**Background**
A brand that supplies servo axes to builders of robots and machine tools sells direct online and through distributors. It needs a 750 W AC servo motor with an absolute encoder and a holding brake. The motor runs from the brand's separate 220 V drive. Motors travel singly by parcel, and many returns come from knocked shafts and torn leads.

**Goals**
- 2.4 N m continuously at 3000 rpm in 40 °C air, 8.4 N m for 3 s, and 6000 rpm at most.
- With power off, hold at least 2.5 N m. Release on 24 V, also when hot and 10% low.
- Report absolute position within 2 minutes of arc, and keep count of turns on the drive's battery.
- Carry 392 N radially, 20 mm in front of the mounting face, together with 147 N axially, for 20,000 h at 3000 rpm.
- Allow the shaft's sealing and either lead to be replaced without taking out the rotor.
- Arrive with the shaft protected.

**Constraints**
- Flange 80 mm square, with pilot Ø70 h7, 3 mm high, and four M6 bolts on Ø90, driven from the motor's side.
- Shaft Ø19 h6, its tip 35 mm in front of the mounting face, with a 6 x 6 x 25 key and an M6 thread in its end.
- No more than 160 mm behind the mounting face, 60 mm from the shaft's axis on the lead side, and 3.6 kg.
- IP65, with oil possible at the shaft.
- Leads end in the brand's six-way power plug and nine-way encoder plug.
- 30,000 a year, at a middle price.
- The maker is a small-motor factory. Dedicated tooling is acceptable at this volume, but coils must be wound by machine, and final assembly uses presses and simple nests, not an automatic line.

---

**What the ratings ask for**

2.4 N m at 3000 rpm is 2.4 × 314 = 754 W. The shaft load matters as much as the torque. With bearing centres 15 and 119.5 mm behind the mounting face, 392 N at 20 mm in front puts 392 × 139.5/104.5 = 523 N on the front bearing and 131 N on the rear one. The 160 mm length must hold a motor, a brake and an encoder in line, so length drives the layout.

**Getting torque into a short stator**

A distributed winding runs smoothly, but its end turns cross over each other. I would allow at least 15 mm for each head. One coil per tooth needs 7 mm. The difference is 16 mm over both ends, which would take my 145 mm motor to 161 mm. I choose twelve teeth and ten poles.

The stack is 128 sheets of 0.35 mm, 44.8 mm long. The rotor is Ø39.4 in a Ø40.2 bore, a running gap of 0.4 mm. Rated torque then needs a shear of 2.4/(2π × 0.0197² × 0.0448) = 22 kPa at the rotor's surface, which is reasonable for sintered NdFeB magnets.

A closed stator ring would need a lane in each slot for the winding needle. A 3 mm lane takes 1.5 mm from each coil side, and the coils are only 2.5 mm thick near the bore. So the sheets form a chain of twelve hinged teeth, wound straight and then rolled shut. Each coil gets 39 turns of 0.9 mm wire. At 5.1 A that is 8 A/mm², and the copper loses 3 × 5.1² × 0.52 = 41 W cold, about 53 W hot. With 0.48 N m/A, the back-EMF between lines at 6000 rpm is 0.16 × 628 × √3 = 174 V, below the drive's 220 V.

This winding cogs 60 times a turn, every 6°. Two rows of magnets turned 3° against each other cancel the main part. At 6000 rpm each 4.1 g magnet pulls outward with about 29 N, so an aramid wrap backs up the glue.

**A square frame with bolts at its corners**

The M6 heads need the corners, so the body is relieved there. A tie screw on the diagonal at Ø83 would lie in that open relief, so the four M4 screws sit 13° off it. They run from the front shield through the stator housing into the rear housing. Their heads sink 0.5 mm below the mounting face.

The housing has one section from end to end, so it is extruded 6063-T6, then bored and milled. The shields have ribs, pockets and bosses, which suit die-cast A380 with turned seats.

The housing is shrunk on to the stator with 0.1 mm of interference. A 65 K rise loosens that by 11 × 10⁻⁶ × 74 × 65 = 0.05 mm, and tolerances can take the rest. Epoxy cast round the coil ends therefore also bonds to about 4300 mm² of the bore. At peak torque it sees 8.4/(0.037 × 0.0043), or 0.05 MPa.

**Where the brake and encoder go**

The brake takes 26 mm of length. Behind the rear bearing, it would push the code disc from 8 to 34 mm beyond that bearing and share the encoder's space with lining dust. I put it in front of the bearing, partly inside the stator housing.

The rear 6202 is the fixed bearing. Fixing the front one would let the difference in growth between housing and shaft, about 0.07 mm over 60 K, appear at the encoder. The front 6204 floats against a 90 N wave washer. The rear one then carries 147 + 90 = 237 N of thrust, an equivalent load of about 0.48 kN. With a 7.8 kN rating that gives roughly 24,000 h.

Six springs press the armature against a friction disc, and the disc against a fixed plate. Each gives 38 N, 229 N in all. At the lining's mean radius of 24.4 mm, two faces with friction 0.4 hold 2 × 0.4 × 229 × 0.0244 = 4.5 N m. At friction 0.25 they still hold 2.8 N m. Three ground spacers set a 0.12 mm gap. The coil takes 24²/56 = 10.3 W. I estimate 490 N of pull when hot and on 21.6 V, against 237 N from the springs when open. The disc floats on a square hub. Its play and the armature's add up to about 1° of backlash, which I accept for a holding brake.

A plain bore for the encoder hub needs clearance, and clearance means runout. I use a 1:10 taper drawn up by a screw. The glass disc has 0.2 mm of room all round, is centred on the turning shaft within 0.005 mm, and is then bonded. At the 16 mm track radius that error is 0.005/16 rad, about 1 minute of arc.

The disc alone would lose any turns made with the drive off. A ring magnet on its hub therefore switches two magnetic latches on the back of the board, a quarter turn apart and 5 mm from the axis. I estimate 18 mT there, against the 3 mT that they need. At 6000 rpm a quarter turn lasts 60/(6000 × 4) s, or 2.5 ms, and the latches respond within 1 ms. A small controller counts their changes. With the drive off, all three run from the battery pair, of which the latches take 2 × 1.5 = 3 µA.

**Keeping water out and leads in**

The lip seal sits in its own cover under three screws, with its spring side outward toward the oil. O-rings seal that cover and both spigots. Rubber seals lie under the encoder cover and the power outlet.

A pull on either lead goes into a crimp ring, held by a rib in the outlet or a fork on the rear housing. Phase and brake wires plug in through windows under the outlet, so the power lead comes out without soldering. The encoder lead is changed together with its cover, to which its grommet is bonded. A loop in its cores lets the cover come away before the plug is pulled.

**Tooling and assembly**

At 30,000 a year, sheets and brake plates are stamped, plastic covers and bobbins moulded, and the shaft turned and ground. Bearings, magnets, code disc, lip seal and connectors are bought.

The magnets would drag a hand-held rotor against the bore. The rotor therefore stands in a collet and the potted housing, with the brake already inside, comes down over it on guide columns. The brake is energised so that its disc can find the hub. The rear bearing is pressed on by its inner ring, and its retainer and circlip follow. Then come the front shield, tie screws, seal cover, power lead and encoder. Screws other than the earth screw get thread-locker.

**Check against the brief**

- Interfaces: met, but for one limit on the shaft. Pilot Ø69.98 (h7: 69.97 to 70) and 3 mm high, bolt holes Ø6.6 on Ø90 with room behind for the heads, shaft Ø18.99 (h6: 18.987 to 19) over its outer 31.5 mm, tip at 35 mm, key 6 x 6 x 25, M6 end thread. The leads end in six-way and nine-way plugs. The shaft's Ø19.9 seal track begins 3.5 mm in front of the mounting face, so a hub must stop there, which the brand has yet to agree.
- Length: met, 145 mm of 160. Height on the lead side: met, 52.3 mm at the outlet, and 58.7 mm of 60 if the 6.4 mm encoder lead is laid over it.
- Mass: 3.3 kg by the sum of the parts, under 3.6; to be weighed.
- Rated torque: to be tested. I expect about 100 °C in the winding on a 250 mm plate.
- Peak torque: to be tested. It needs about 20.6 A, well above the continuous ratings of the power plug (9 A) and the phase plug (10 A), so their heating over 3 s must be measured.
- Speed: to be tested. At 6000 rpm the back-EMF is 46 V below the drive's 220 V, before the effects of the winding's inductance and the drive's own loss. The inductance must be worked out to show what torque remains there.
- Bearing life: met by calculation for fatigue, about 24,000 h at the rear bearing against 20,000 h. How long the grease lasts at about 85 °C is to be tested.
- Holding torque and release: to be tested. The disc is listed as bakelite, and its friction must be measured on production discs.
- Position: to be tested. The optical sensor's pads and its fit to the disc must be checked against its data sheet before release.
- Turn count: to be tested with the drive switched off. The latches have field and speed in hand, but the counter's program must still be written to suit the drive.
- IP65: to be tested on the body. The plugs are not sealed and need a dry place; whether IP65 may leave them out is still to be asked of the brand.
- Replacement of seal and leads: met, with the rotor left in. The pressed key must be drawn first, since it stands 12 mm from the axis and the seal cover's hole has a radius of 11.
- Shipping: a soft cap covers shaft and key; to be drop-tested. The crimp rings' hold on the leads needs a pull test.
- Price: not costed. The 110 mm tie screws are longer than stock. Quotes for 30,000 a year are needed before release.
- Winding and assembly: the open chain suits machine winding, and presses and nests do most of the assembly. Centring the code disc needs a measuring fixture, still to be designed and tried at the factory.

Two compromises remain. There is no winding thermistor, since the six-way plug has no spare way and the encoder lead no spare core, so the drive's overload model guards the copper. The bearing retainer and encoder board are located only by their screws. The board can shift 0.1 mm in its holes, which must be compared with the sensor's alignment limits.

design.py (build123d, millimetres) builds the pieces and their assembly, and ends with product, the parts list, where each made piece names the folder of its shop programs. Its other words: bodies: what moves as one, the first standing still; joins: how the copies of a body hold; joints: a tree, each at 0 in the pose drawn; after: joints that move first; stops: copies that meet at the end of a range; springs: their two ends; cables: drawn only; order: each copy with the way it comes from, and how far; show: about six seconds of the product at work; stands: false if it is held, hung or bolted down; mounted: what a wall, door or bench holds; part_of: the larger machine; in_place: wound, tied or threaded where it sits; yearly: how many are made in a year; spec: the ratings, loads, sizes and flows of such a product; drives: what moves each axis; tolerances: datums, sizes and fits that matter, by piece. Part 1 of 3:

FILE: design.py
import math

from build123d import *


# Each piece has the motor's axis as its z, rising to the rear, and y up. A name that ends in _AT is a distance behind the mounting face.

# Flange: 80 mm servo frame, pilot 70 h7, four M6 bolts on 90
FLANGE = 80
FLANGE_T = 8
FLANGE_R = 7
MOUNT_PCD = 90
MOUNT_D = 6.6
MOUNT_CHAMFER = 0.3
PILOT_D = 69.98
PILOT_H = 3
PILOT_CHAMFER = 0.7
RECESS_D = 64.5
RECESS_AT = 3.5
TIE_PCD = 83
TIE_ANGLE = 58
TIE_D = 4.5
TIE_SCREW = (4, 110, 20)  # thread, length and threaded length; the head to ISO 4762, class 10.9, but longer than stock screws
NOTCH_W = 8.4
NOTCH_DEPTH = 4.5
CAST_DRAFT = 1.5
CAST_FILLET = 0.6
DRAFT = 1
MOULD_FILLET = 0.4
LEAD_IN = 0.5

# Body
LENGTH = 145
RELIEF_R = 5.5  # room for the heads of the mounting bolts
BODY_EDGE_R = 1.5
HOUSING_END_AT = 107
REAR_END_AT = 123
FRONT_BORE = 73
STATOR_D = 74
SPIGOT_H = 4.8
SPIGOT_PLAY = 0.05
CORD = 1.5  # O-rings
GLAND_DEPTH = 1.2
GLAND_W = 2
GLAND_LAND = 1.3
DOWEL_D = 3
DOWEL_L = 8
DOWEL_ANGLE = 211
DOWEL_PCD = 82
DOWEL_DEPTH = 4.5

# Seal cover
COVER_D = 63
COVER_T = 1.5
CROWN_D = 48
CROWN_H = 3
CROWN_R = 1.2
COVER_PCD = 57
COVER_HOLE = 2.9
COVER_SPIGOT_D = 38
COVER_LIP = 1.2
COVER_BORE = 22
SEAL_OD = 32  # lip seal 20 x 32 x 5
SEAL_W = 5
COVER_RING = (41, 2)  # O-ring
COVER_GLAND = (2.7, 1.6)

# Bearings: bore, outside, width, outside of the inner ring
FRONT_BEARING = (20, 47, 14, 28.6)  # 6204
REAR_BEARING = (15, 35, 11, 21.4)  # 6202: it takes the thrust, and lasts 24,000 h at the rated loads
FRONT_BEARING_AT = 8
REAR_BEARING_AT = 114
SEAT_FIT = 0.01  # k5 on the shaft, H7 in the shields
BOND_PLAY = 0.02  # the rear outer ring is bonded, so that the rotor has no end play
WAVE_OD = 46.6
WAVE_ID = 39.2
WAVE_T = 0.6
WAVE_H = 2.2
HUB_WALL = 3.8
HUB_END_AT = 21
SHIELD_RIM = 3.4
SHIELD_WEB = 4
SHIELD_RIBS = 6
SHIELD_RIB_W = 5.5
RETAINER_D = 48.6
RETAINER_BORE = 30
RETAINER_T = 1.5
RETAINER_PCD = 42
CLIP_GROOVE = 14.3  # DIN 471 15 x 1
CLIP_SLOT = 1.1
CLIP_T = 1

# Stator: a chain of twelve hinged teeth, opened out straight for winding, then rolled shut, shrunk into the housing and potted there
TEETH = 12
STACK_AT = 29
SHEET = 0.35
SHEETS = 128
STACK = SHEET * SHEETS
STATOR_BORE = 40.2
SHRINK = 0.1  # the housing goes on at 160 C; when the motor's heat slackens this fit, the potting holds the stator
TOOTH_W = 5.6
TIP_X = 21.2
YOKE_X = 32.5
SLOT_MOUTH = 3
HINGE_PCD = 72.2
HINGE_RELIEF_D = 0.8
CHAIN_END_ANGLE = 270
PARTING_W = 0.01  # the teeth are sheared apart, and their faces touch
PEG = (2.8, 1.4)
PEG_L = 2.5
PEG_PLAY = 0.1
LINER_T = 0.2
LINER_OVERHANG = 1.6
LINER_GAP = 0.1
BOBBIN_WALL = 1.2
BOBBIN_DRAFT = 0.6
SADDLE_H = 2.4
SADDLE_R = 0.6
INNER_FLANGE_D = 40.5
INNER_FLANGE_W = 9.8
INNER_FLANGE_H = 5
OUTER_FLANGE_W = 15.6
BOARD_SEAT_H = 7.2
POST_D = 3
POST_H = 4.6
PIN_X = 34
PIN_Y = 4
PIN_D = 1.1
PIN_L = 8.5
PIN_DEPTH = 3.5
WIRE_D = 0.9  # 0.99 over its enamel; 39 turns a coil, in layers of 11, 10, 9, 6 and 3
COIL_BUILD = 4.6
RING_BOARD_D = 71.5
RING_BOARD_BORE = 42
RING_BOARD_HOLE = 1.3
BOARD_T = 1.6
RESIN_COVER = 1  # over the coils' ends and the pins' tips
RESIN_PLAY = 0.4
RING_BOARD_AT = STACK_AT + STACK + BOARD_SEAT_H

# The phases' socket on the connection board, and its plug
PHASE_PITCH = 5
PHASE_Y = 29
PHASE_HOLE = 1.3
PHASE_LEG_D = 1
PHASE_SOCKET = (15.4, 7.2, 7.4)
PHASE_SOCKET_Y = 28
PHASE_SOCKET_STEP = (3.6, 1.2)  # its mouth stands clear of the coils' pins
PHASE_PLUG = (13.6, 11.2, 4.6)
PHASE_PLUG_IN = 5.8
PHASE_PLUG_Z = 4.4

# Rotor
POLES = 10
SKEW = 3
CORE_SHEET = 0.5
CORE_SHEETS = 90
CORE_L = CORE_SHEET * CORE_SHEETS
CORE_D = 33
CORE_SEAT_D = 23
CORE_PLAY = 0.06
CORE_RIB_W = 0.8
CORE_RIB_H = 0.5
CORE_KEY_W = 3
CORE_KEY_H = 1.2
MAGNET_T = 3
MAGNET_EDGE = 1.2
MAGNET_ARC = 32.5
MAGNET_L = 22.4
WRAP_T = 0.2
BALANCE_D = 32.5  # under the magnets, which may overhang a short core
BALANCE_BORE = CORE_SEAT_D - 0.02
BALANCE_T = 3
PRESS = 0.03

# Shaft: 19 h6 with a key to DIN 6885
KEY_TURN = 9
SHAFT_D = 18.99
SHAFT_OUT = 35
SHOULDER_AT = -3.5
KEY_W = 6
KEYWAY_W = 5.98  # P9
KEY_L = 25
KEY_FLOOR = 6
KEY_AT = -20
END_THREAD = 6
END_THREAD_L = 16
SEAL_TRACK_D = 19.9  # the front bearing passes over it without touching
COLLAR_D = 26
WAIST_D = 22
HUB_SEAT_D = 19.5
HUB_PRESS = 0.04  # ground to h6, in a bore reamed to H6: this fit alone carries the brake's torque
NECK_D = 19.2
STUB_D = 9
STUB_TAPER = 1 / 10
STUB_AT = 127.3
SHAFT_END_AT = 132.2

# Shaft cap
CAP_D = 22.4
CAP_L = 33
CAP_WALL = 1.3
CAP_DRAFT = 0.5
CAP_PLAY = 0.2
CAP_RIB_D = 1.2
CAP_GRIP = 0.2
BRIM_D = 32
BRIM_T = 1.3
BRIM_BEAD = (0.9, 0.3)
RIDGE_W = 8.6
RIDGE_H = 14

# Brake
BRAKE_BACK_AT = 113
BRAKE_D = 66
BRAKE_L = 17
BRAKE_BORE = 20.6
GROOVE_ID = 34
GROOVE_OD = 52
GROOVE_DEPTH = 13.2
FORMER_WALL = 0.9
FORMER_PLAY = 0.1
FORMER_L = 12.8
FORMER_FLANGE = 1.1
FORMER_RIM = 1
FORMER_FILLET = 0.5
FORMER_EDGE_R = FORMER_FILLET + FORMER_WALL
GATE_FLAT = 0.5  # the gate's vestige stays inside the flanges' circle
BRAKE_PCD = 60
PLATE_ANGLE = 30
BRAKE_MOUNT_ANGLE = 45
SPRINGS = 6
SPRING_PCD = 59
SPRING_D = 4.6
SPRING_WIRE = 0.8
SPRING_L = 10
SPRING_FREE_L = 13.5
SPRING_POCKET = 5
WAY_W = 6
WAY_DEPTH = 5
BRAKE_SOCKET = (5.9, 6, 4.5)  # JST PH, two ways, top entry
BRAKE_SOCKET_Y = 30
BRAKE_PLUG = (4.8, 6.8, 3.4)
BRAKE_PLUG_IN = 4.8
BRAKE_PLUG_HEAD = (5.8, BRAKE_PLUG[1] - BRAKE_PLUG_IN, 4.5)  # JST PHR-2, over its flange
AIR_GAP = 0.12  # the spacers are ground to hold it within 0.02; the brake still opens, hot and on 21.6 V, when it has worn to twice this
ARMATURE_T = 3.8
LINING_D = 53.5
LINING_BORE = 44
LINING_T = 3
LINING_RELIEF = 0.3
LINING_BOSS = (41, 2.5)
PLATE_D = 69
PLATE_BORE = 43
PLATE_T = 2.3
PLATE_NOTCH_PLAY = 0.7
SPACER_D = 5.5
SPACER_BORE = 3.2
SPACER_PLAY = 0.2
SQUARE = 26
SQUARE_CORNERS = 33
SQUARE_R = 3
SQUARE_L = 5.5
SQUARE_PLAY = 0.1  # with the spacers' play, one degree of backlash
SQUARE_LEAD = 0.8
HUB_COLLAR_L = 3
BRAKE_HUB_L = HUB_COLLAR_L + SQUARE_L
HUB_GAP = 0.6
POLE_AT = BRAKE_BACK_AT - BRAKE_L
ARMATURE_AT = POLE_AT - AIR_GAP - ARMATURE_T
LINING_AT = ARMATURE_AT - LINING_T
PLATE_AT = LINING_AT - PLATE_T
BRAKE_HUB_AT = ARMATURE_AT - HUB_GAP - BRAKE_HUB_L

# Rear housing
CAVITY_D = 68
REAR_WALL = 4
REAR_BOSS_D = 49
REAR_SHOULDER_D = 30
BRAKE_PILOT_H = 1.5
BRAKE_LEAD_IN = 0.3
TIE_THREAD_L = 9
EAR_CORE_D = 5
EAR_CORE_DEPTH = 4.5
BOSS_CORE_PCD = 43.4
BOSS_CORE_D = 3
BOSS_CORE_DEPTH = 8
WALL_CORE_PCD = 76
WALL_CORE_D = 4
WALL_CORE_DEPTH = 10
FORK = (12.4, 8.6, 3)  # it holds back the encoder lead's crimp ring

# Encoder
ENCODER_PCD = 57
ENCODER_ANGLE = 105
ENCODER_BOSS_D = 6.4
ENCODER_BOARD_AT = 136.5
ENCODER_BOARD_D = 63
BASE_WALL = 1.8
DISC_AT = 133
DISC_D = 40
DISC_BORE = 14
DISC_T = 1
DISC_PLAY = 0.4  # room to centre the disc's track on the turning shaft, within 0.005, before its adhesive is cured
DISC_SEAT_D = 22
DISC_SEAT_T = 1.5
TAPER_DRAW = 0.3  # the hub sits on its taper, clear of the shaft's shoulder and end
DISC_HUB_AT = STUB_AT + TAPER_DRAW
COUNT_MAGNET = (12, 7, 1.5)
TRACK_R = 16
OPTO = (5, 5, 0.9)
TURN_LATCH = (2.9, 2.4, 1.1)  # SOT-23, over its legs
TURN_LATCH_PCD = 10
TURN_LATCH_ANGLES = (0, -90)  # a quarter turn apart, to tell the direction
TURN_COUNTER = (3, 3, 0.9)
TURN_COUNTER_Y = 8
SOCKET = (12, 4, 4.2)  # JST GH, seven ways, side entry
SOCKET_Y = 19

# Encoder cover
LID_WALL = 2.2
LID_EDGE_R = 1
LID_FILLET = LID_WALL / 2
LID_PCD = 80
LID_ANGLE = 31
LID_FLOOR = 3.2
LID_WELL_D = 6.2
LID_BOSS_D = 9.4
LID_PEG_D = 5
LID_PEG_DEPTH = 1.5
GASKET_T = 1
SQUEEZE = 0.2
LID_AT = REAR_END_AT + GASKET_T - SQUEEZE
HOOD_W = 14.6
HOOD_TOP = 50.6
HOOD_R = 2.5
HOOD_WALL = 1.8
CHANNEL_W = 7
GROMMET_L = 8
GROMMET_STOP = 0.6
SIGNAL_D = 6.4
SIGNAL_Y = 44
SIGNAL_RING = (7.6, 4)  # crimped to a hexagon: across flats, and length
LEAD_GRIP = 0.5  # bush, grommet and crimp rings are so much narrower than their leads
LEAD_PLAY = 0.1

# Power outlet
OUTLET_AT = 50
OUTLET_L = 56
OUTLET_W = 20
OUTLET_H = 11.5
OUTLET_WALL = 1.8
OUTLET_DRAFT = 2
OUTLET_R = 1.5
TAIL_L = 30
TAIL_DROP = 7
OUTLET_SCREWS_AT = (66.5, 94)
OUTLET_SCREW_X = 6.9
OUTLET_FLOOR = 4.2
OUTLET_NOTCH = 5.2
OUTLET_PEG_D = 4.4
POWER_D = 7.6
POWER_H = 5.6
BUSH_W = 9.6
BUSH_COLLAR = (13, 4)
ANCHOR_RIB_T = 1.8
POWER_RING = (8.8, 5)  # crimped to a hexagon: across flats, and length
PHASE_WINDOW = (15, 6.6)
BRAKE_WINDOW = (9, 6)
WINDOW_R = 2.6
WINDOW_CHAMFER = 0.3
EARTH_AT = 78.5
EARTH_PAD = (7, 13.5, 0.2)  # milled under the whole lug, and masked from the paint
LUG_T = 0.8
LOCK_WASHER = (6.2, 3.6, 0.8)  # DIN 127 B M3, pressed flat
LABEL = (50, 30, 0.1)
LABEL_R = 2
LABEL_AT = 52

CLEAR_M3 = 3.4
CLEAR_M2_5 = 2.7
PITCH = {2.5: 0.45, 3: 0.5, 4: 0.7, 6: 1}
CAP_HEADS = {2.5: (4.5, 2), 3: (5.5, 2.5), 4: (7, 3)}  # ISO 4762: across, and key
DRILL_POINT = 140
TOP = FLANGE / 2
SIDE = MOUNT_PCD / 2 / math.sqrt(2) - RELIEF_R


def slope(degrees):
    return math.tan(math.radians(degrees))


def polar(pcd, degrees):
    return pcd / 2 * math.cos(math.radians(degrees)), pcd / 2 * math.sin(math.radians(degrees))


def pattern(pcd, count, first):
    return [polar(pcd, first + k * 360 / count) for k in range(count)]


MOUNTS = pattern(MOUNT_PCD, 4, 45)
TIES = pattern(TIE_PCD, 4, TIE_ANGLE)
COVER_SCREWS = pattern(COVER_PCD, 3, 90)
RETAINER_SCREWS = pattern(RETAINER_PCD, 3, 90)
PLATE_SCREWS = pattern(BRAKE_PCD, 3, PLATE_ANGLE)
BRAKE_SCREWS = pattern(BRAKE_PCD, 3, BRAKE_MOUNT_ANGLE)
SPRING_SEATS = pattern(SPRING_PCD, SPRINGS, 0)
ENCODER_SCREWS = pattern(ENCODER_PCD, 3, ENCODER_ANGLE)
LID_SCREWS = pattern(LID_PCD, 4, LID_ANGLE)
DOWEL = polar(DOWEL_PCD, DOWEL_ANGLE)
PHASE_PADS = [(k * PHASE_PITCH, PHASE_Y) for k in (-1, 1, 0)]  # U, V, W


def section(points):
    """Half a section, as (radius, z), to be revolved about the axis."""
    with BuildSketch(Plane.XZ) as half:
        with BuildLine():
            Polyline(*points, close=True)
        make_face()
    return half.sketch


def discs(places, d, z):
    with BuildSketch(Plane.XY.offset(z)) as spots:
        with Locations(*places):
            Circle(d / 2)
    return spots.sketch


def ring(outer, inner, z=0):
    with BuildSketch(Plane.XY.offset(z)) as face:
        Circle(outer / 2)
        Circle(inner / 2, mode=Mode.SUBTRACT)
    return face.sketch


def edges_at(part, z):
    return part.edges().filter_by(Plane.XY).filter_by_position(Axis.Z, z - 0.01, z + 0.01)


def body_outline(z=0, inset=0):
    """The body's section: a square with a relief at each corner."""
    with BuildSketch(Plane.XY.offset(z)) as outline:
        Rectangle(FLANGE - 2 * inset, FLANGE - 2 * inset)
        with GridLocations(FLANGE, FLANGE, 2, 2):
            RectangleRounded(2 * (TOP - SIDE + inset), 2 * (TOP - SIDE + inset), RELIEF_R + inset, mode=Mode.SUBTRACT)
        fillet([v for v in outline.vertices() if max(abs(v.X), abs(v.Y)) > TOP - inset - 0.01], BODY_EDGE_R)
    return outline.sketch


def spigot(bore, z, way):
    """A spigot with its O-ring groove, from its root at z to its tip."""
    r, floor = (bore - SPIGOT_PLAY) / 2, bore / 2 - GLAND_DEPTH
    steps = [(r, 0), (r, GLAND_LAND), (floor, GLAND_LAND), (floor, GLAND_LAND + GLAND_W), (r, GLAND_LAND + GLAND_W), (r, SPIGOT_H - LEAD_IN), (r - LEAD_IN, SPIGOT_H)]
    return [(radius, z + way * along) for radius, along in steps]


def drill_depth(d, length):
    """How deep the point of the tap drill goes for a thread of that length."""
    return length + 2 * PITCH[d] + (d - PITCH[d]) / 2 / slope(DRILL_POINT / 2)


def tapped_holes(places, d, z, length):
    """Blind tapped holes that start at z; a negative length runs to the front."""
    core, way, depth = (d - PITCH[d]) / 2, math.copysign(1, length), abs(length)
    half = [(0, 0), (d / 2, 0), (d / 2, depth), (core, depth), (core, depth + 2 * PITCH[d]), (0, drill_depth(d, depth))]
    with BuildPart() as hole:
        revolve(section([(r, z + way * along) for r, along in half]), Axis.Z)
    return [Pos(*place) * hole.part for place in places]


# Frame

FRONT_SEAT_R = (FRONT_BEARING[1] + SEAT_FIT) / 2
COLLAR_AT = FRONT_BEARING_AT + FRONT_BEARING[2]
WAVE_AT = FRONT_BEARING_AT - WAVE_H
WEB_AT = RECESS_AT + SHIELD_WEB
SHIELD_RIM_R = FRONT_BORE / 2 - SHIELD_RIM
COVER_THREAD_L = 5.5


def flange_plate():
    with BuildPart() as plate:
        with BuildSketch(Plane.XY.offset(FLANGE_T)):
            RectangleRounded(FLANGE, FLANGE, FLANGE_R)
        extrude(amount=-FLANGE_T, taper=CAST_DRAFT)
        with BuildSketch():
            with PolarLocations(0, 4):
                with Locations((TIES[0][0], TIES[0][1] + NOTCH_W / 2)):
                    SlotCenterToCenter(NOTCH_W, NOTCH_W, rotation=90)
        extrude(amount=NOTCH_DEPTH, taper=CAST_DRAFT, mode=Mode.SUBTRACT)
    return plate.part


def make_front_shield():
    pilot, recess, hub = PILOT_D / 2, RECESS_D / 2, FRONT_SEAT_R + HUB_WALL
    with BuildPart() as shield:
        add(flange_plate())
        extrude(discs([(0, 0)], PILOT_D - 1, 0), amount=FLANGE_T, mode=Mode.SUBTRACT)
        revolve(section([
            (COVER_SPIGOT_D / 2, RECESS_AT + LEAD_IN), (COVER_SPIGOT_D / 2 + LEAD_IN, RECESS_AT), (recess, RECESS_AT), (recess, -PILOT_H),
            (pilot - PILOT_CHAMFER, -PILOT_H), (pilot, PILOT_CHAMFER - PILOT_H), (pilot, FLANGE_T),
            *spigot(FRONT_BORE, FLANGE_T, 1),
            (hub + 0.4, FLANGE_T + SPIGOT_H), (hub, HUB_END_AT),
            (FRONT_SEAT_R + LEAD_IN, HUB_END_AT), (FRONT_SEAT_R, HUB_END_AT - LEAD_IN), (FRONT_SEAT_R, WAVE_AT), (COVER_SPIGOT_D / 2, WAVE_AT)]), Axis.Z)
        # Pockets between the ribs, three of which carry the seal cover's screws
        with BuildSketch(Plane.XY.offset(FLANGE_T + SPIGOT_H)) as pockets:
            Circle(SHIELD_RIM_R)
            Circle(hub + 0.6, mode=Mode.SUBTRACT)
            with PolarLocations(hub, SHIELD_RIBS, 90):
                Rectangle(hub, SHIELD_RIB_W, mode=Mode.SUBTRACT)
            fillet(pockets.vertices().filter_by(lambda v: abs(v.Y) > 0.01), 1.5)
        extrude(amount=WEB_AT - FLANGE_T - SPIGOT_H, taper=2 * CAST_DRAFT, mode=Mode.SUBTRACT)
        fillet(edges_at(shield, WEB_AT), CAST_FILLET)
        extrude(discs(MOUNTS, MOUNT_D, 0), amount=FLANGE_T, mode=Mode.SUBTRACT)
        extrude(discs(MOUNTS, MOUNT_D + 2 * MOUNT_CHAMFER, 0), amount=2 * MOUNT_CHAMFER, taper=45, mode=Mode.SUBTRACT)
        extrude(discs(TIES, TIE_D, 0), amount=FLANGE_T, mode=Mode.SUBTRACT)
        add(tapped_holes(COVER_SCREWS, 2.5, RECESS_AT, COVER_THREAD_L), mode=Mode.SUBTRACT)
        extrude(discs([DOWEL], DOWEL_D + 0.02, FLANGE_T), amount=-DOWEL_DEPTH, mode=Mode.SUBTRACT)
    return shield.part


CROWN_Z = -COVER_T - CROWN_H
SEAL_Z = CROWN_Z + COVER_LIP
COVER_END_Z = SEAL_Z + SEAL_W + 0.3
COVER_SPIGOT_R = (COVER_SPIGOT_D - 0.06) / 2


def cover_gland(z):
    middle, width = sum(COVER_RING), COVER_GLAND[0]
    with BuildPart() as gland:
        extrude(ring(middle + width, middle - width, -COVER_GLAND[1]), amount=COVER_GLAND[1] + z, taper=-CAST_DRAFT)
    return gland.part


def make_seal_cover():
    spigot_r, crown = COVER_SPIGOT_R, CROWN_D / 2
    with BuildPart() as cover:
        revolve(section([
            (COVER_BORE / 2, CROWN_Z), (crown - 0.3, CROWN_Z), (crown, -COVER_T), (COVER_D / 2 - 0.1, -COVER_T), (COVER_D / 2, 0),
            (spigot_r, 0), (spigot_r, COVER_END_Z - LEAD_IN), (spigot_r - LEAD_IN, COVER_END_Z),
            (SEAL_OD / 2 + 0.3, COVER_END_Z), (SEAL_OD / 2, COVER_END_Z - LEAD_IN), (SEAL_OD / 2, SEAL_Z), (COVER_BORE / 2, SEAL_Z)]), Axis.Z)
        rounds = cover.edges().filter_by(GeomType.CIRCLE)
        fillet(rounds.filter_by(lambda e: abs(e.radius - crown + 0.3) < 0.01), CROWN_R)
        fillet(cover.edges().filter_by(GeomType.CIRCLE).filter_by(lambda e: abs(e.radius - crown) < 0.01), 0.8)
        add(cover_gland(0), mode=Mode.SUBTRACT)
        extrude(discs(COVER_SCREWS, COVER_HOLE, 0), amount=-COVER_T, mode=Mode.SUBTRACT)
    return cover.part


HOUSING_L = HOUSING_END_AT - FLANGE_T
STATOR_STOP_Z = STACK_AT - FLANGE_T
STOP_RELIEF = (0.3, 1.1)
OUTLET_SCREWS = [(x, z) for z in OUTLET_SCREWS_AT for x in (-OUTLET_SCREW_X, OUTLET_SCREW_X)]
PHASE_PLUG_AT = RING_BOARD_AT + BOARD_T + PHASE_PLUG_Z
BRAKE_PLUG_AT = POLE_AT + WAY_DEPTH - BRAKE_SOCKET[2] / 2
WINDOWS = [(PHASE_PLUG_AT, PHASE_WINDOW), (BRAKE_PLUG_AT, BRAKE_WINDOW)]
EARTH_PAD_AT = EARTH_AT - (EARTH_PAD[1] - EARTH_PAD[0]) / 2


def top_face(z0):
    """The housing's top, with y running along the motor from z0."""
    return Plane((0, TOP, z0), x_dir=(-1, 0, 0), z_dir=(0, 1, 0))


def make_stator_housing():
    front, rear = FRONT_BORE / 2, STATOR_D / 2
    with BuildPart() as housing:
        extrude(body_outline(), amount=HOUSING_L)
        revolve(section([
            (0, 0), (front + 0.4, 0), (front, 1), (front, STATOR_STOP_Z),
            (rear + STOP_RELIEF[0], STATOR_STOP_Z), (rear + STOP_RELIEF[0], STATOR_STOP_Z + STOP_RELIEF[1]), (rear, STATOR_STOP_Z + STOP_RELIEF[1]),
            (rear, HOUSING_L - 1), (rear + 0.4, HOUSING_L), (0, HOUSING_L)]), Axis.Z, mode=Mode.SUBTRACT)
        extrude(discs(TIES, TIE_D, 0), amount=HOUSING_L, mode=Mode.SUBTRACT)
        extrude(discs([DOWEL], DOWEL_D - 0.01, 0), amount=DOWEL_L / 2, mode=Mode.SUBTRACT)
        extrude(discs([DOWEL], DOWEL_D - 0.01, HOUSING_L), amount=-DOWEL_L / 2, mode=Mode.SUBTRACT)
        # A window over each socket
        for z, window in WINDOWS:
            with BuildSketch(top_face(z - FLANGE_T)):
                RectangleRounded(*window, WINDOW_R)
            extrude(amount=-6, mode=Mode.SUBTRACT)
        chamfer([edge for wire in housing.faces().sort_by(Axis.Y)[-1].inner_wires() for edge in wire.edges()], WINDOW_CHAMFER)
        # The bare seat of the earth lug, and the tapped holes of the outlet and the earth screw
        with BuildSketch(top_face(EARTH_PAD_AT - FLANGE_T)):
            SlotOverall(EARTH_PAD[1], EARTH_PAD[0], rotation=90)
        extrude(amount=-EARTH_PAD[2], mode=Mode.SUBTRACT)
        with BuildSketch(top_face(-FLANGE_T)):
            with Locations(*OUTLET_SCREWS):
                Circle(2.5 / 2)
            with Locations((0, EARTH_AT)):
                Circle(3 / 2)
        extrude(amount=-6, mode=Mode.SUBTRACT)
    return housing.part


REAR_L = REAR_END_AT - HOUSING_END_AT
REAR_FLOOR_Z = BRAKE_BACK_AT - HOUSING_END_AT
REAR_SEAT_Z = REAR_BEARING_AT - HOUSING_END_AT
REAR_BOSS_Z = REAR_SEAT_Z + REAR_BEARING[2]
REAR_SEAT_R = (REAR_BEARING[1] + BOND_PLAY) / 2
BRAKE_PILOT_R = BRAKE_D / 2 + 0.03
REAR_THREAD_L = 5.5
LID_THREAD_L = 7.5


def rear_housing_shell():
    cavity, boss, pocket = CAVITY_D / 2, REAR_BOSS_D / 2, REAR_FLOOR_Z + REAR_WALL
    step = REAR_FLOOR_Z - BRAKE_PILOT_H
    with BuildPart() as housing:
        extrude(body_outline(REAR_L), amount=-REAR_L, taper=DRAFT)
        revolve(section([(0, 0), *spigot(STATOR_D, 0, -1), (0, -SPIGOT_H)]), Axis.Z)
        revolve(section([(0, REAR_L), (boss, REAR_L), (boss, REAR_BOSS_Z - 0.3), (boss - 0.3, REAR_BOSS_Z), (0, REAR_BOSS_Z)]), Axis.Z)
        with BuildSketch(Plane.XY.offset(REAR_L)) as fork:
            with Locations((0, TOP)):
                Rectangle(FORK[0], 2 * FORK[1])
            with Locations((0, SIGNAL_Y + FORK[1] / 2)):
                SlotCenterToCenter(FORK[1], SIGNAL_D + LEAD_PLAY, rotation=90, mode=Mode.SUBTRACT)
            fillet(fork.vertices().group_by(Axis.Y)[-1], 1)
        extrude(amount=-FORK[2], taper=CAST_DRAFT)
        # The brake's room and pilot, and the bearing's seat
        revolve(section([
            (0, -SPIGOT_H), (cavity + 0.3, -SPIGOT_H), (cavity, step - CAST_FILLET), (cavity - CAST_FILLET, step),
            (BRAKE_PILOT_R + BRAKE_LEAD_IN, step), (BRAKE_PILOT_R, step + BRAKE_LEAD_IN), (BRAKE_PILOT_R, REAR_FLOOR_Z),
            (REAR_SHOULDER_D / 2, REAR_FLOOR_Z), (REAR_SHOULDER_D / 2, REAR_SEAT_Z), (REAR_SEAT_R, REAR_SEAT_Z),
            (REAR_SEAT_R, REAR_BOSS_Z - LEAD_IN), (REAR_SEAT_R + LEAD_IN, REAR_BOSS_Z), (0, REAR_BOSS_Z)]), Axis.Z, mode=Mode.SUBTRACT)
        # A trough for the heads of the brake's screws, into which three lugs for the encoder reach
        with BuildSketch(Plane.XY.offset(REAR_L)) as trough:
            Circle(cavity)
            Circle(boss + 1, mode=Mode.SUBTRACT)
            with PolarLocations((ENCODER_PCD - ENCODER_BOSS_D) / 2, 3, ENCODER_ANGLE):
                SlotCenterToCenter(ENCODER_BOSS_D, ENCODER_BOSS_D, mode=Mode.SUBTRACT)
            fillet(trough.vertices().filter_by(lambda v: abs(math.hypot(v.X, v.Y) - boss - 1) < 0.01 and abs(v.Y) > 0.01), 2)
        extrude(amount=pocket - REAR_L, taper=2 * CAST_DRAFT, mode=Mode.SUBTRACT)
        fillet(edges_at(housing, pocket), CAST_FILLET)
        # The boss is cored out where the lugs meet it, and the ears and walls between their threads
        extrude(discs(pattern(BOSS_CORE_PCD, 3, ENCODER_ANGLE), BOSS_CORE_D, REAR_BOSS_Z), amount=-BOSS_CORE_DEPTH, taper=2, mode=Mode.SUBTRACT)
        extrude(discs(pattern(DOWEL_PCD, 4, DOWEL_ANGLE)[1:], EAR_CORE_D, 0), amount=EAR_CORE_DEPTH, taper=3, mode=Mode.SUBTRACT)
        extrude(discs(pattern(WALL_CORE_PCD, 8, 22.5), WALL_CORE_D, REAR_L), amount=-WALL_CORE_DEPTH, taper=2, mode=Mode.SUBTRACT)
    return housing.part


def make_rear_housing():
    with BuildPart() as housing:
        add(rear_housing_shell())
        extrude(discs([DOWEL], DOWEL_D + 0.02, 0), amount=DOWEL_DEPTH, mode=Mode.SUBTRACT)
        add(tapped_holes(TIES, 4, 0, TIE_THREAD_L), mode=Mode.SUBTRACT)
        extrude(discs(BRAKE_SCREWS, CLEAR_M3, REAR_FLOOR_Z), amount=REAR_WALL, mode=Mode.SUBTRACT)
        add(tapped_holes(RETAINER_SCREWS, 3, REAR_BOSS_Z, -REAR_THREAD_L), mode=Mode.SUBTRACT)
        add(tapped_holes(ENCODER_SCREWS, 2.5, REAR_L, -REAR_THREAD_L), mode=Mode.SUBTRACT)
        add(tapped_holes(LID_SCREWS, 3, REAR_L, -LID_THREAD_L), mode=Mode.SUBTRACT)
        extrude(discs(LID_SCREWS, LID_PEG_D + 0.2, REAR_L), amount=-LID_PEG_DEPTH, mode=Mode.SUBTRACT)
    return housing.part


def make_bearing_retainer():
    with BuildPart() as retainer:
        extrude(ring(RETAINER_D, RETAINER_BORE), amount=RETAINER_T)
        extrude(discs(RETAINER_SCREWS, CLEAR_M3, 0), amount=RETAINER_T, mode=Mode.SUBTRACT)
    return retainer.part


# Stator

HALF_PITCH = 180 / TEETH
TOOTH_ANGLES = [(2 * k - 1) * HALF_PITCH for k in range(TEETH)]
PEG_X = YOKE_X + PEG_PLAY + PEG[0] / 2


def slot_corners():
    """A slot that lies along x, from its mouth inside the bore round to its mouth again."""
    c, s = math.cos(math.radians(HALF_PITCH)), math.sin(math.radians(HALF_PITCH))
    tip = TIP_X * slope(HALF_PITCH) - SLOT_MOUTH / 2 / c
    side = [(x * c + y * s, y * c - x * s) for x, y in [(TIP_X, tip), (TIP_X, TOOTH_W / 2), (YOKE_X, TOOTH_W / 2)]]
    side = [(STATOR_BORE / 2 - 1, -SLOT_MOUTH / 2), *side]
    return [*side, (YOKE_X / c, 0), *[(x, -y) for x, y in reversed(side)]]


def stator_outline():
    """Each slot is sheared on up to a relief, behind which the rim bends. One relief is open to the outside: there the chain's two ends meet."""
    with BuildSketch() as outline:
        Circle((STATOR_D + SHRINK) / 2)
        Circle(STATOR_BORE / 2, mode=Mode.SUBTRACT)
        with PolarLocations(0, TEETH):
            Polygon(*slot_corners(), align=None, mode=Mode.SUBTRACT)
        with PolarLocations(HINGE_PCD / 2, TEETH):
            Circle(HINGE_RELIEF_D / 2, mode=Mode.SUBTRACT)
            Rectangle(HINGE_PCD / 2 - YOKE_X, PARTING_W, align=(Align.MAX, Align.CENTER), mode=Mode.SUBTRACT)
        with PolarLocations(HINGE_PCD / 2, 1, CHAIN_END_ANGLE):
            Rectangle(STATOR_D - HINGE_PCD, HINGE_RELIEF_D, align=(Align.MIN, Align.CENTER), mode=Mode.SUBTRACT)
        with PolarLocations(PEG_X, TEETH, HALF_PITCH):
            SlotOverall(*PEG, mode=Mode.SUBTRACT)
    return outline.sketch


def make_stator_lamination():
    with BuildPart() as lamination:
        extrude(stator_outline(), amount=SHEET)
    return lamination.part


COIL_IN = TIP_X + LINER_T
COIL_OUT = YOKE_X - LINER_T
COIL_WINDOW = TOOTH_W + 2 * LINER_T
COIL_SIDE = (LINER_T + LINER_GAP / 2) / math.cos(math.radians(HALF_PITCH))
COIL_KNEE = (COIL_WINDOW / 2 + COIL_BUILD + COIL_SIDE) / slope(HALF_PITCH)
LINER_L = STACK + 2 * LINER_OVERHANG
PIN_PLACES = [(PIN_X, -PIN_Y), (PIN_X, PIN_Y)]


def coil_build(x):
    return min(COIL_BUILD, x * slope(HALF_PITCH) - COIL_SIDE - COIL_WINDOW / 2)


def coil_side(grow=0):
    """The section of a coil in one slot, beside a tooth that lies along x."""
    foot = COIL_WINDOW / 2
    with BuildSketch() as side:
        Polygon((COIL_IN, foot), (COIL_OUT, foot), *[(x, foot + coil_build(x)) for x in (COIL_OUT, COIL_KNEE, COIL_IN)], align=None)
        if grow:
            offset(amount=grow, kind=Kind.INTERSECTION)
    return side.sketch


def make_slot_liner():
    """One piece from end to end of the stack. It stands open for winding, and is then folded over the coil; its lap is not drawn"""
    with BuildPart() as liner:
        extrude(coil_side(LINER_T), amount=LINER_L / 2, both=True)
        extrude(coil_side(), amount=LINER_L / 2, both=True, mode=Mode.SUBTRACT)
    return liner.part


def make_bobbin():
    """The cap on one end of a tooth, inside the liners' overhang; z = 0 lies on the end of the stack."""
    inner, outer = TIP_X - 0.4, YOKE_X + 0.4
    with BuildPart() as bobbin:
        with BuildSketch(Plane.YZ.offset(inner)) as saddle:
            Rectangle(TOOTH_W, SADDLE_H, align=(Align.CENTER, Align.MIN))
            fillet(saddle.vertices().group_by(Axis.Y)[-1], SADDLE_R)
        extrude(amount=outer - inner)
        with BuildSketch():
            with Locations(((inner + outer) / 2, 0)):
                RectangleRounded(YOKE_X - TIP_X - BOBBIN_WALL, TOOTH_W - 2 * BOBBIN_WALL, MOULD_FILLET)
        extrude(amount=SADDLE_H - BOBBIN_WALL, taper=DRAFT, mode=Mode.SUBTRACT)
        with BuildSketch():
            Rectangle(TIP_X, INNER_FLANGE_W, align=(Align.MIN, Align.CENTER))
            Circle(INNER_FLANGE_D / 2, mode=Mode.SUBTRACT)
        extrude(amount=INNER_FLANGE_H, taper=BOBBIN_DRAFT)
        # The outer flange carries the board, and is notched where the wire crosses to the pins
        with BuildSketch():
            with Locations((YOKE_X + BOBBIN_WALL / 2, 0)):
                Rectangle(BOBBIN_WALL, OUTER_FLANGE_W)
        extrude(amount=BOARD_SEAT_H, taper=BOBBIN_DRAFT)
        with BuildSketch(Plane.XY.offset(POST_H)):
            with Locations(*PIN_PLACES):
                Rectangle(2 * POST_D, POST_D + 0.4)
        extrude(amount=BOARD_SEAT_H, taper=-DRAFT, mode=Mode.SUBTRACT)
        extrude(discs(PIN_PLACES, POST_D - 0.02, 0), amount=POST_H, taper=BOBBIN_DRAFT)
        extrude(discs(PIN_PLACES, PIN_D - 0.01, POST_H), amount=-PIN_DEPTH, mode=Mode.SUBTRACT)
        # A peg locates it in the yoke
        with BuildSketch() as peg:
            with Locations((PEG_X, 0)):
                SlotOverall(PEG[0] - PEG_PLAY, PEG[1] - PEG_PLAY)
        extrude(amount=BOBBIN_WALL, taper=DRAFT)
        extrude(peg.sketch, amount=-PEG_L, taper=DRAFT)
    return bobbin.part


def coil_outline(x, build):
    with BuildSketch(Plane.YZ.offset(x)) as outline:
        with Locations((0, STACK / 2)):
            RectangleRounded(COIL_WINDOW + 2 * build, STACK + 2 * SADDLE_H + 2 * build, SADDLE_R + LINER_T + build)
    return outline.sketch


def coil_block():
    with BuildPart() as block:
        extrude(coil_outline(COIL_KNEE, COIL_BUILD), amount=COIL_IN - COIL_KNEE, taper=HALF_PITCH)
        extrude(coil_outline(COIL_KNEE, COIL_BUILD), amount=COIL_OUT - COIL_KNEE)
    return block.part


def make_coil():
    """Its two ends are wrapped round the terminal pins."""
    with BuildPart() as coil:
        add(coil_block())
        extrude(coil_outline(COIL_IN, 0), amount=COIL_OUT - COIL_IN, mode=Mode.SUBTRACT)
        with BuildSketch(Plane.YZ.offset(COIL_OUT - 1)):
            with Locations(*[(y, STACK + POST_H + WIRE_D * 0.7) for _, y in PIN_PLACES]):
                Circle(WIRE_D / 2)
        extrude(amount=PIN_X - COIL_OUT + 1)
        extrude(discs(PIN_PLACES, PIN_D + 2 * WIRE_D, STACK + POST_H), amount=2 * WIRE_D)
        extrude(discs(PIN_PLACES, PIN_D + 0.04, STACK + POST_H), amount=2 * WIRE_D, mode=Mode.SUBTRACT)
    return coil.part


def make_terminal_pin():
    with BuildPart() as pin:
        extrude(discs([(0, 0)], PIN_D, 0), amount=PIN_L)
    return pin.part


def pin_places():
    """Start and end of each coil in turn."""
    return [(Rot(0, 0, angle) * Pos(*p)).position for angle in TOOTH_ANGLES for p in PIN_PLACES]


def make_connection_board():
    with BuildPart() as board:
        extrude(ring(RING_BOARD_D, RING_BOARD_BORE), amount=BOARD_T)
        extrude(discs(pin_places(), RING_BOARD_HOLE, 0), amount=BOARD_T, mode=Mode.SUBTRACT)
        extrude(discs(PHASE_PADS, PHASE_HOLE, 0), amount=BOARD_T, mode=Mode.SUBTRACT)
    return board.part


PHASE_MOUTH_Y = PHASE_SOCKET_Y + PHASE_SOCKET[1]
PIN_END_Z = STACK + POST_H - PIN_DEPTH + PIN_L


def keyed_outline(size, y):
    """A plug seen along its way in, with the key that lets it enter one way round only."""
    with BuildSketch(Plane.XZ.offset(-y)) as outline:
        RectangleRounded(size[0], size[2], 0.6)
        with Locations((size[0] / 4, size[2] / 2)):
            Rectangle(0.8, 0.6)
    return outline.sketch


def make_phase_socket():
    """Closed all round its mouth, so that the resin stays out; z = 0 lies on the board."""
    with BuildPart() as socket:
        with Locations((0, PHASE_SOCKET_Y)):
            Box(*PHASE_SOCKET, align=(Align.CENTER, Align.MIN, Align.MIN))
        extrude(Pos(0, 0, PHASE_PLUG_Z) * keyed_outline(PHASE_PLUG, PHASE_MOUTH_Y), amount=PHASE_PLUG_IN, dir=(0, -1, 0), mode=Mode.SUBTRACT)
        with Locations((0, PHASE_MOUTH_Y)):
            Box(PHASE_SOCKET[0], *PHASE_SOCKET_STEP, align=(Align.CENTER, Align.MAX, Align.MIN), mode=Mode.SUBTRACT)
        extrude(discs(PHASE_PADS, PHASE_LEG_D, 0), amount=-BOARD_T)
    return socket.part


def make_phase_plug():
    with BuildPart() as plug:
        extrude(keyed_outline(PHASE_PLUG, 0), amount=PHASE_PLUG[1], dir=(0, 1, 0))
    return plug.part


def tooth_room():
    """What one wound tooth takes up."""
    with BuildPart() as room:
        add(coil_block())
        with Locations(Location((0, 0, STACK / 2)), Location((0, 0, STACK / 2), (180, 0, 0))):
            add(extrude(coil_side(LINER_T), amount=LINER_L / 2, both=True, mode=Mode.PRIVATE))
        with Locations((COIL_IN, 0, STACK / 2)):
            Box(COIL_IN - STATOR_BORE / 2 + 1, INNER_FLANGE_W, STACK + 2 * INNER_FLANGE_H, align=(Align.MAX, Align.CENTER, Align.CENTER))
        with Locations((COIL_OUT, 0, STACK / 2)):
            Box(YOKE_X + BOBBIN_WALL - COIL_OUT, OUTER_FLANGE_W, STACK + 2 * BOARD_SEAT_H, align=(Align.MIN, Align.CENTER, Align.CENTER))
            Box(PIN_X + POST_D / 2 - COIL_OUT, 2 * PIN_Y + POST_D, STACK + 2 * BOARD_SEAT_H, align=(Align.MIN, Align.CENTER, Align.CENTER))
    return room.part


def make_potting():
    """Epoxy, cast under vacuum in the housing, round a mandrel: it buries the coils' ends, the pins and the board, and bonds them to the bare bore. z = 0 lies on the front of the stack."""
    # It also soaks the coils and the nooks of slots and bobbins, which are drawn dry
    front, board = BOARD_SEAT_H + RESIN_COVER, STACK + BOARD_SEAT_H
    with BuildPart() as potting:
        extrude(ring(FRONT_BORE - BOND_PLAY, STATOR_BORE, 0), amount=-front)
        extrude(ring(STATOR_D - BOND_PLAY, STATOR_BORE, STACK), amount=PIN_END_Z + RESIN_COVER - STACK)
        # Room for the front bearing, the front shield's hub and the earth screw's tip
        for d, end in ((FRONT_BEARING[1], COLLAR_AT), (FRONT_BEARING[1] + 2 * HUB_WALL, HUB_END_AT)):
            extrude(discs([(0, 0)], d + 3 * RESIN_PLAY, end + RESIN_PLAY - STACK_AT), amount=-front, mode=Mode.SUBTRACT)
        with BuildSketch(top_face(EARTH_AT - STACK_AT)):
            Circle(2)
        extrude(amount=-4.2, mode=Mode.SUBTRACT)
        with PolarLocations(0, TEETH, HALF_PITCH):
            add(tooth_room(), mode=Mode.SUBTRACT)
        extrude(ring(RING_BOARD_D, RING_BOARD_BORE, board), amount=BOARD_T, mode=Mode.SUBTRACT)
        extrude(discs(pin_places(), PIN_D + 0.04, board), amount=PIN_END_Z - board, mode=Mode.SUBTRACT)
        with Locations((0, 0, board + BOARD_T)):
            add(make_phase_socket(), mode=Mode.SUBTRACT)
        with BuildSketch():
            with PolarLocations(STATOR_BORE / 2 + 0.7, TEETH):
                Rectangle(1.2, SLOT_MOUTH)
        extrude(amount=STACK)
    return potting.part


# Rotor

CORE_SEAT_AT = STACK_AT - BALANCE_T
CORE_SEAT_END_AT = STACK_AT + CORE_L + BALANCE_T + 1
CLIP_AT = REAR_BEARING_AT + REAR_BEARING[2]
CORE_KEY_FLOOR = CORE_SEAT_D / 2 - CORE_KEY_H - 0.1
CORE_KEY_AT = STACK_AT - 2
CORE_KEY_L = BRAKE_HUB_AT + CORE_KEY_W - CORE_KEY_AT
STUB_THREAD_L = 8
CORE_MIDDLE_AT = STACK_AT + CORE_L / 2
# Both rows are laid from the core's middle outward
MAGNET_PLACES = [(z, 90 + (k + 0.5) * 360 / POLES + side * SKEW / 2) for z, side in ((CORE_MIDDLE_AT - MAGNET_L, 1), (CORE_MIDDLE_AT, -1)) for k in range(POLES)]

# Steps of the shaft from its tip: diameter, and where it ends
SHAFT_STEPS = [
    (SHAFT_D, SHOULDER_AT), (SEAL_TRACK_D, FRONT_BEARING_AT - 1), (FRONT_BEARING[0] + SEAT_FIT, COLLAR_AT), (COLLAR_D, CORE_SEAT_AT), (CORE_SEAT_D + PRESS, CORE_SEAT_END_AT),
    (WAIST_D, BRAKE_HUB_AT), (HUB_SEAT_D + HUB_PRESS, BRAKE_HUB_AT + BRAKE_HUB_L + 1), (NECK_D, REAR_BEARING_AT), (REAR_BEARING[0] + SEAT_FIT, STUB_AT)]
SHAFT_EDGE = 0.25
TIP_EDGE = 0.8
# The low steps, under the seal's lip, the front bearing and the brake's hub, are tapers: diameter, and the one that it runs out on
SHAFT_TAPERS = {SEAL_TRACK_D: SHAFT_D, FRONT_BEARING[0] + SEAT_FIT: SEAL_TRACK_D, HUB_SEAT_D + HUB_PRESS: NECK_D}


def stub_radius(z):
    """The encoder's taper."""
    return (STUB_D - (z - STUB_AT) * STUB_TAPER) / 2


def shaft_contour(stock=None):
    """Each step is chamfered at the end over which its hub goes on; stock is left on the diameters that it names."""
    points, start = [], -SHAFT_OUT
    for d, end in SHAFT_STEPS:
        r, more, tapered = d / 2, (stock or {}).get(d, 0), d in SHAFT_TAPERS
        edge = TIP_EDGE if d == SHAFT_D else r - SHAFT_TAPERS[d] / 2 if tapered else SHAFT_EDGE
        run = (edge + more) * (1 if d == SHAFT_D else 2)
        if d == COLLAR_D:
            points += [(r, start), (r, end)]
        elif end < STACK_AT:
            points += [(r - edge, start), (r + more, start + run), (r + more, end)][tapered:]
        else:
            points += [(r + more, start), (r + more, end - run), (r - edge, end)][:3 - tapered]
        start = end
    more, edge_at = (stock or {}).get(STUB_D, 0), SHAFT_END_AT - 2 * SHAFT_EDGE
    return [*points, (STUB_D / 2 + more, STUB_AT), (stub_radius(edge_at) + more, edge_at), (stub_radius(edge_at) - SHAFT_EDGE, SHAFT_END_AT)]

def make_shaft():
    with BuildPart() as shaft:
        revolve(section([(0, -SHAFT_OUT), *shaft_contour(), (0, SHAFT_END_AT)]), Axis.Z)
        extrude(ring(REAR_BEARING[1], CLIP_GROOVE, CLIP_AT), amount=CLIP_SLOT, mode=Mode.SUBTRACT)
        add(tapped_holes([(0, 0)], END_THREAD, -SHAFT_OUT, END_THREAD_L), mode=Mode.SUBTRACT)
        add(tapped_holes([(0, 0)], 3, SHAFT_END_AT, -STUB_THREAD_L), mode=Mode.SUBTRACT)
        with BuildSketch(Plane.ZX.offset(KEY_FLOOR)):
            with Locations((KEY_AT, 0)):
                SlotOverall(KEY_L, KEYWAY_W)
        extrude(amount=KEY_W, mode=Mode.SUBTRACT)
        with BuildSketch(Plane.ZX.offset(CORE_KEY_FLOOR)):
            with Locations((CORE_KEY_AT + CORE_KEY_L / 2, 0)):
                SlotOverall(CORE_KEY_L, CORE_KEY_W)
        extrude(amount=KEY_W, mode=Mode.SUBTRACT)
    return shaft.part


def make_rotor_lamination():
    """The ribs stand half the skew off the key, so that the second row is the first turned over."""
    with BuildPart() as lamination:
        with BuildSketch():
            Circle(CORE_D / 2)
            with PolarLocations(CORE_D / 2, POLES, 90 + SKEW / 2):
                Rectangle(2 * CORE_RIB_H, CORE_RIB_W)
            Circle((CORE_SEAT_D + PRESS + CORE_PLAY) / 2, mode=Mode.SUBTRACT)
            with Locations((0, CORE_SEAT_D / 2)):
                Rectangle(CORE_KEY_W - CORE_PLAY, 2 * CORE_KEY_H)
        extrude(amount=CORE_SHEET)
    return lamination.part


def make_magnet():
    """A loaf, thin at its edges, for a sinusoidal field."""
    inner, edge = polar(CORE_D + 0.04, MAGNET_ARC / 2), polar(CORE_D + 2 * MAGNET_EDGE, MAGNET_ARC / 2)
    with BuildPart() as magnet:
        with BuildSketch():
            with BuildLine():
                ThreePointArc((inner[0], -inner[1]), (CORE_D / 2 + 0.02, 0), inner)
                Line(inner, edge)
                ThreePointArc(edge, (CORE_D / 2 + MAGNET_T, 0), (edge[0], -edge[1]))
                Line((edge[0], -edge[1]), (inner[0], -inner[1]))
            make_face()
        extrude(amount=MAGNET_L)
    return magnet.part


def make_magnet_wrap():
    """Its resin fills the valleys between the magnets."""
    with BuildPart() as wrap:
        extrude(ring(CORE_D + 2 * (MAGNET_T + WRAP_T), CORE_D + 2 * MAGNET_EDGE + 0.4), amount=CORE_L)
        with Locations(*[Pos(0, 0, z - STACK_AT) * Rot(0, 0, a) for z, a in MAGNET_PLACES]):
            add(make_magnet(), mode=Mode.SUBTRACT)
    return wrap.part


def make_balance_ring():
    with BuildPart() as balance:
        revolve(section([(BALANCE_BORE / 2 + LEAD_IN, 0), (BALANCE_D / 2, 0), (BALANCE_D / 2, BALANCE_T), (BALANCE_BORE / 2, BALANCE_T), (BALANCE_BORE / 2, LEAD_IN)]), Axis.Z)
    return balance.part


def keyhole(d, width, height, z):
    with BuildSketch(Plane.XY.offset(z)) as outline:
        Circle(d / 2)
        Rectangle(width, height, align=(Align.CENTER, Align.MIN))
        fillet(outline.vertices().filter_by(lambda v: v.Y > 1), 0.7)
    return outline.sketch


def cap_room():
    """It narrows to the tip, where three ribs grip the shaft."""
    depth = CAP_L - CAP_WALL
    with BuildPart() as room:
        extrude(keyhole(SHAFT_D + CAP_PLAY + 2 * depth * slope(CAP_DRAFT), KEY_W + 0.6, KEY_FLOOR + KEY_W + 0.8, 0), amount=-depth, taper=CAP_DRAFT)
        fillet(edges_at(room, -depth), MOULD_FILLET)
        extrude(discs(pattern(SHAFT_D - 2 * CAP_GRIP + CAP_RIB_D, 3, 30), CAP_RIB_D, -depth), amount=depth, taper=CAP_DRAFT, mode=Mode.SUBTRACT)
    return room.part


def make_shaft_cap():
    with BuildPart() as cap:
        extrude(keyhole(CAP_D, RIDGE_W + 0.4, RIDGE_H + 0.3, 0), amount=-CAP_L, taper=CAP_DRAFT)
        fillet(cap.faces().sort_by(Axis.Z)[0].edges(), 0.3)
        extrude(discs([(0, 0)], BRIM_D, 0), amount=-BRIM_T, taper=3)
        fillet(cap.faces().filter_by(Plane.XY).sort_by(Axis.Z)[1].inner_wires()[0].edges(), MOULD_FILLET)
        extrude(ring(BRIM_D - 0.2, BRIM_D - 0.2 - 2 * BRIM_BEAD[0], -BRIM_T), amount=-BRIM_BEAD[1], taper=20)
        add(cap_room(), mode=Mode.SUBTRACT)
    return cap.part


# Brake

BRAKE_THREAD_L = 8


def make_brake_body():
    """z = 0 is the pole face."""
    r = BRAKE_D / 2
    with BuildPart() as body:
        revolve(section([(BRAKE_BORE / 2, 0), (r, 0), (r, BRAKE_L - LEAD_IN), (r - LEAD_IN, BRAKE_L), (BRAKE_BORE / 2, BRAKE_L)]), Axis.Z)
        extrude(ring(GROOVE_OD, GROOVE_ID), amount=GROOVE_DEPTH, mode=Mode.SUBTRACT)
        extrude(discs(SPRING_SEATS, SPRING_POCKET, 0), amount=SPRING_L - AIR_GAP, mode=Mode.SUBTRACT)
        add(tapped_holes(PLATE_SCREWS, 3, 0, BRAKE_THREAD_L), mode=Mode.SUBTRACT)
        add(tapped_holes(BRAKE_SCREWS, 3, BRAKE_L, -BRAKE_THREAD_L), mode=Mode.SUBTRACT)
        # The way out for the coil's tails, in which their socket is potted
        with Locations((0, GROOVE_OD / 2 - 1, 0)):
            Box(WAY_W, r, WAY_DEPTH, align=(Align.CENTER, Align.MIN, Align.MIN), mode=Mode.SUBTRACT)
    return body.part


FORMER_BORE = GROOVE_ID + 2 * FORMER_PLAY
FORMER_BARREL = FORMER_BORE + 2 * FORMER_WALL + 0.2
FORMER_D = GROOVE_OD - 2 * FORMER_PLAY
FORMER_FLAT_X = FORMER_D / 2 - GATE_FLAT


def make_brake_former():
    barrel, rim = FORMER_BARREL / 2, FORMER_D / 2
    with BuildPart() as former:
        revolve(section([
            (FORMER_BORE / 2, FORMER_L), (rim, FORMER_L), (rim, FORMER_L - FORMER_RIM), (barrel, FORMER_L - FORMER_FLANGE),
            (barrel, FORMER_FLANGE), (rim, FORMER_RIM), (rim, 0), (FORMER_BORE / 2 + 0.15, 0)]), Axis.Z)
        # The flanges' roots are rounded, and the bore's mouths with them, so that the wall stays even
        fillet(former.edges().filter_by(GeomType.CIRCLE).filter_by(lambda e: abs(e.radius - barrel) < 0.01), FORMER_FILLET)
        fillet(former.edges().filter_by(GeomType.CIRCLE).sort_by(SortBy.RADIUS)[:2], FORMER_EDGE_R)
        split(bisect_by=Plane.YZ.offset(FORMER_FLAT_X), keep=Keep.BOTTOM)
    return former.part


def make_brake_coil():
    with BuildPart() as coil:
        extrude(ring(FORMER_D - 1, FORMER_BARREL, FORMER_FLANGE), amount=FORMER_L - 2 * FORMER_FLANGE)
        fillet(coil.edges().filter_by(GeomType.CIRCLE).sort_by(SortBy.RADIUS)[:2], FORMER_FILLET)
    return coil.part


def make_brake_spring():
    with BuildPart() as spring:
        extrude(ring(SPRING_D, SPRING_D - 2 * SPRING_WIRE), amount=SPRING_L)
    return spring.part


BRAKE_MOUTH_Y = BRAKE_SOCKET_Y + BRAKE_SOCKET[1]
BRAKE_LEG = (0.5, 3.4, 2)  # across, length and pitch


def make_brake_socket():
    with BuildPart() as socket:
        with Locations((0, BRAKE_SOCKET_Y)):
            Box(*BRAKE_SOCKET, align=(Align.CENTER, Align.MIN, Align.CENTER))
        extrude(keyed_outline(BRAKE_PLUG, BRAKE_MOUTH_Y), amount=BRAKE_PLUG_IN, dir=(0, -1, 0), mode=Mode.SUBTRACT)
        with BuildSketch(Plane.XZ.offset(-BRAKE_SOCKET_Y)):
            with GridLocations(BRAKE_LEG[2], 0, 2, 1):
                Rectangle(BRAKE_LEG[0], BRAKE_LEG[0])
        extrude(amount=BRAKE_LEG[1])
    return socket.part


def make_brake_plug():
    with BuildPart() as plug:
        extrude(keyed_outline(BRAKE_PLUG, 0), amount=BRAKE_PLUG[1], dir=(0, 1, 0))
        with Locations((0, BRAKE_PLUG_IN)):
            Box(*BRAKE_PLUG_HEAD, align=(Align.CENTER, Align.MIN, Align.CENTER))
    return plug.part


def armature_outline():
    """Three notches ride on the spacers."""
    with BuildSketch() as outline:
        Circle(BRAKE_D / 2)
        with PolarLocations(BRAKE_PCD / 2 + SPACER_D / 2, 3, PLATE_ANGLE):
            SlotCenterToCenter(SPACER_D, SPACER_D + SPACER_PLAY, mode=Mode.SUBTRACT)
    return outline.sketch


def make_armature():
    with BuildPart() as armature:
        extrude(armature_outline(), amount=ARMATURE_T)
        extrude(discs([(0, 0)], BRAKE_BORE, 0), amount=ARMATURE_T, mode=Mode.SUBTRACT)
    return armature.part


PLATE_NOTCH_W = PHASE_SOCKET[0] + 2 * PLATE_NOTCH_PLAY
PLATE_NOTCH_Y = PHASE_SOCKET_Y - PLATE_NOTCH_PLAY
PLATE_NOTCH_R = 1.5


def plate_outline():
    """The notch clears the phases' socket."""
    with BuildSketch() as outline:
        Circle(PLATE_D / 2)
        with Locations((0, PLATE_NOTCH_Y)):
            RectangleRounded(PLATE_NOTCH_W, PLATE_NOTCH_W, PLATE_NOTCH_R, align=(Align.CENTER, Align.MIN), mode=Mode.SUBTRACT)
    return outline.sketch


def make_brake_plate():
    with BuildPart() as plate:
        extrude(plate_outline(), amount=PLATE_T)
        extrude(discs([(0, 0)], PLATE_BORE, 0), amount=PLATE_T, mode=Mode.SUBTRACT)
        extrude(discs(PLATE_SCREWS, CLEAR_M3, 0), amount=PLATE_T, mode=Mode.SUBTRACT)
    return plate.part


def square_hole(z, grow=0):
    with BuildSketch(Plane.XY.offset(z)) as square:
        RectangleRounded(SQUARE + SQUARE_PLAY + 2 * grow, SQUARE + SQUARE_PLAY + 2 * grow, SQUARE_R + grow)
    return square.sketch


def friction_blank():
    """Only its rim rubs; a boss reaches into the fixed plate, and lengthens its bearing on the hub."""
    rim, inner, low, high = LINING_D / 2, LINING_BORE / 2, LINING_RELIEF, LINING_T - LINING_RELIEF
    boss, front = LINING_BOSS[0] / 2, -LINING_BOSS[1]
    with BuildPart() as blank:
        revolve(section([(0, front), (boss - 0.3, front), (boss, low), (inner - low, low), (inner, 0), (rim, 0), (rim, LINING_T), (inner, LINING_T), (inner - low, high), (0, high)]), Axis.Z)
    return blank.part


def make_friction_disc():
    with BuildPart() as disc:
        add(friction_blank())
        extrude(square_hole(-LINING_BOSS[1]), amount=LINING_BOSS[1] + LINING_T, mode=Mode.SUBTRACT)
        chamfer(disc.faces().sort_by(Axis.Z)[0].inner_wires()[0].edges(), SQUARE_LEAD)
    return disc.part


def make_brake_hub():
    """Its square is chamfered on flats and corners, to find the disc."""
    r, bore = SQUARE_CORNERS / 2, HUB_SEAT_D / 2
    with BuildPart() as hub:
        with BuildSketch(Plane.XY.offset(HUB_COLLAR_L)):
            Rectangle(SQUARE, SQUARE)
        extrude(amount=SQUARE_L)
        chamfer(hub.faces().sort_by(Axis.Z)[-1].edges(), SQUARE_LEAD)
        extrude(discs([(0, 0)], SQUARE_CORNERS, 0), amount=HUB_COLLAR_L)
        revolve(section([(bore + 0.3, 0), (r, 0), (r, BRAKE_HUB_L - SQUARE_LEAD), (r - SQUARE_LEAD, BRAKE_HUB_L), (bore, BRAKE_HUB_L), (bore, 0.3)]), Axis.Z, mode=Mode.INTERSECT)
    return hub.part


SPACER_L = POLE_AT - LINING_AT


def make_brake_spacer():
    with BuildPart() as spacer:
        extrude(ring(SPACER_D, SPACER_BORE), amount=SPACER_L)
    return spacer.part


# Encoder

DISC_HUB_L = DISC_AT + DISC_T - DISC_HUB_AT
DISC_HUB_DEPTH = SHAFT_END_AT + TAPER_DRAW - DISC_HUB_AT
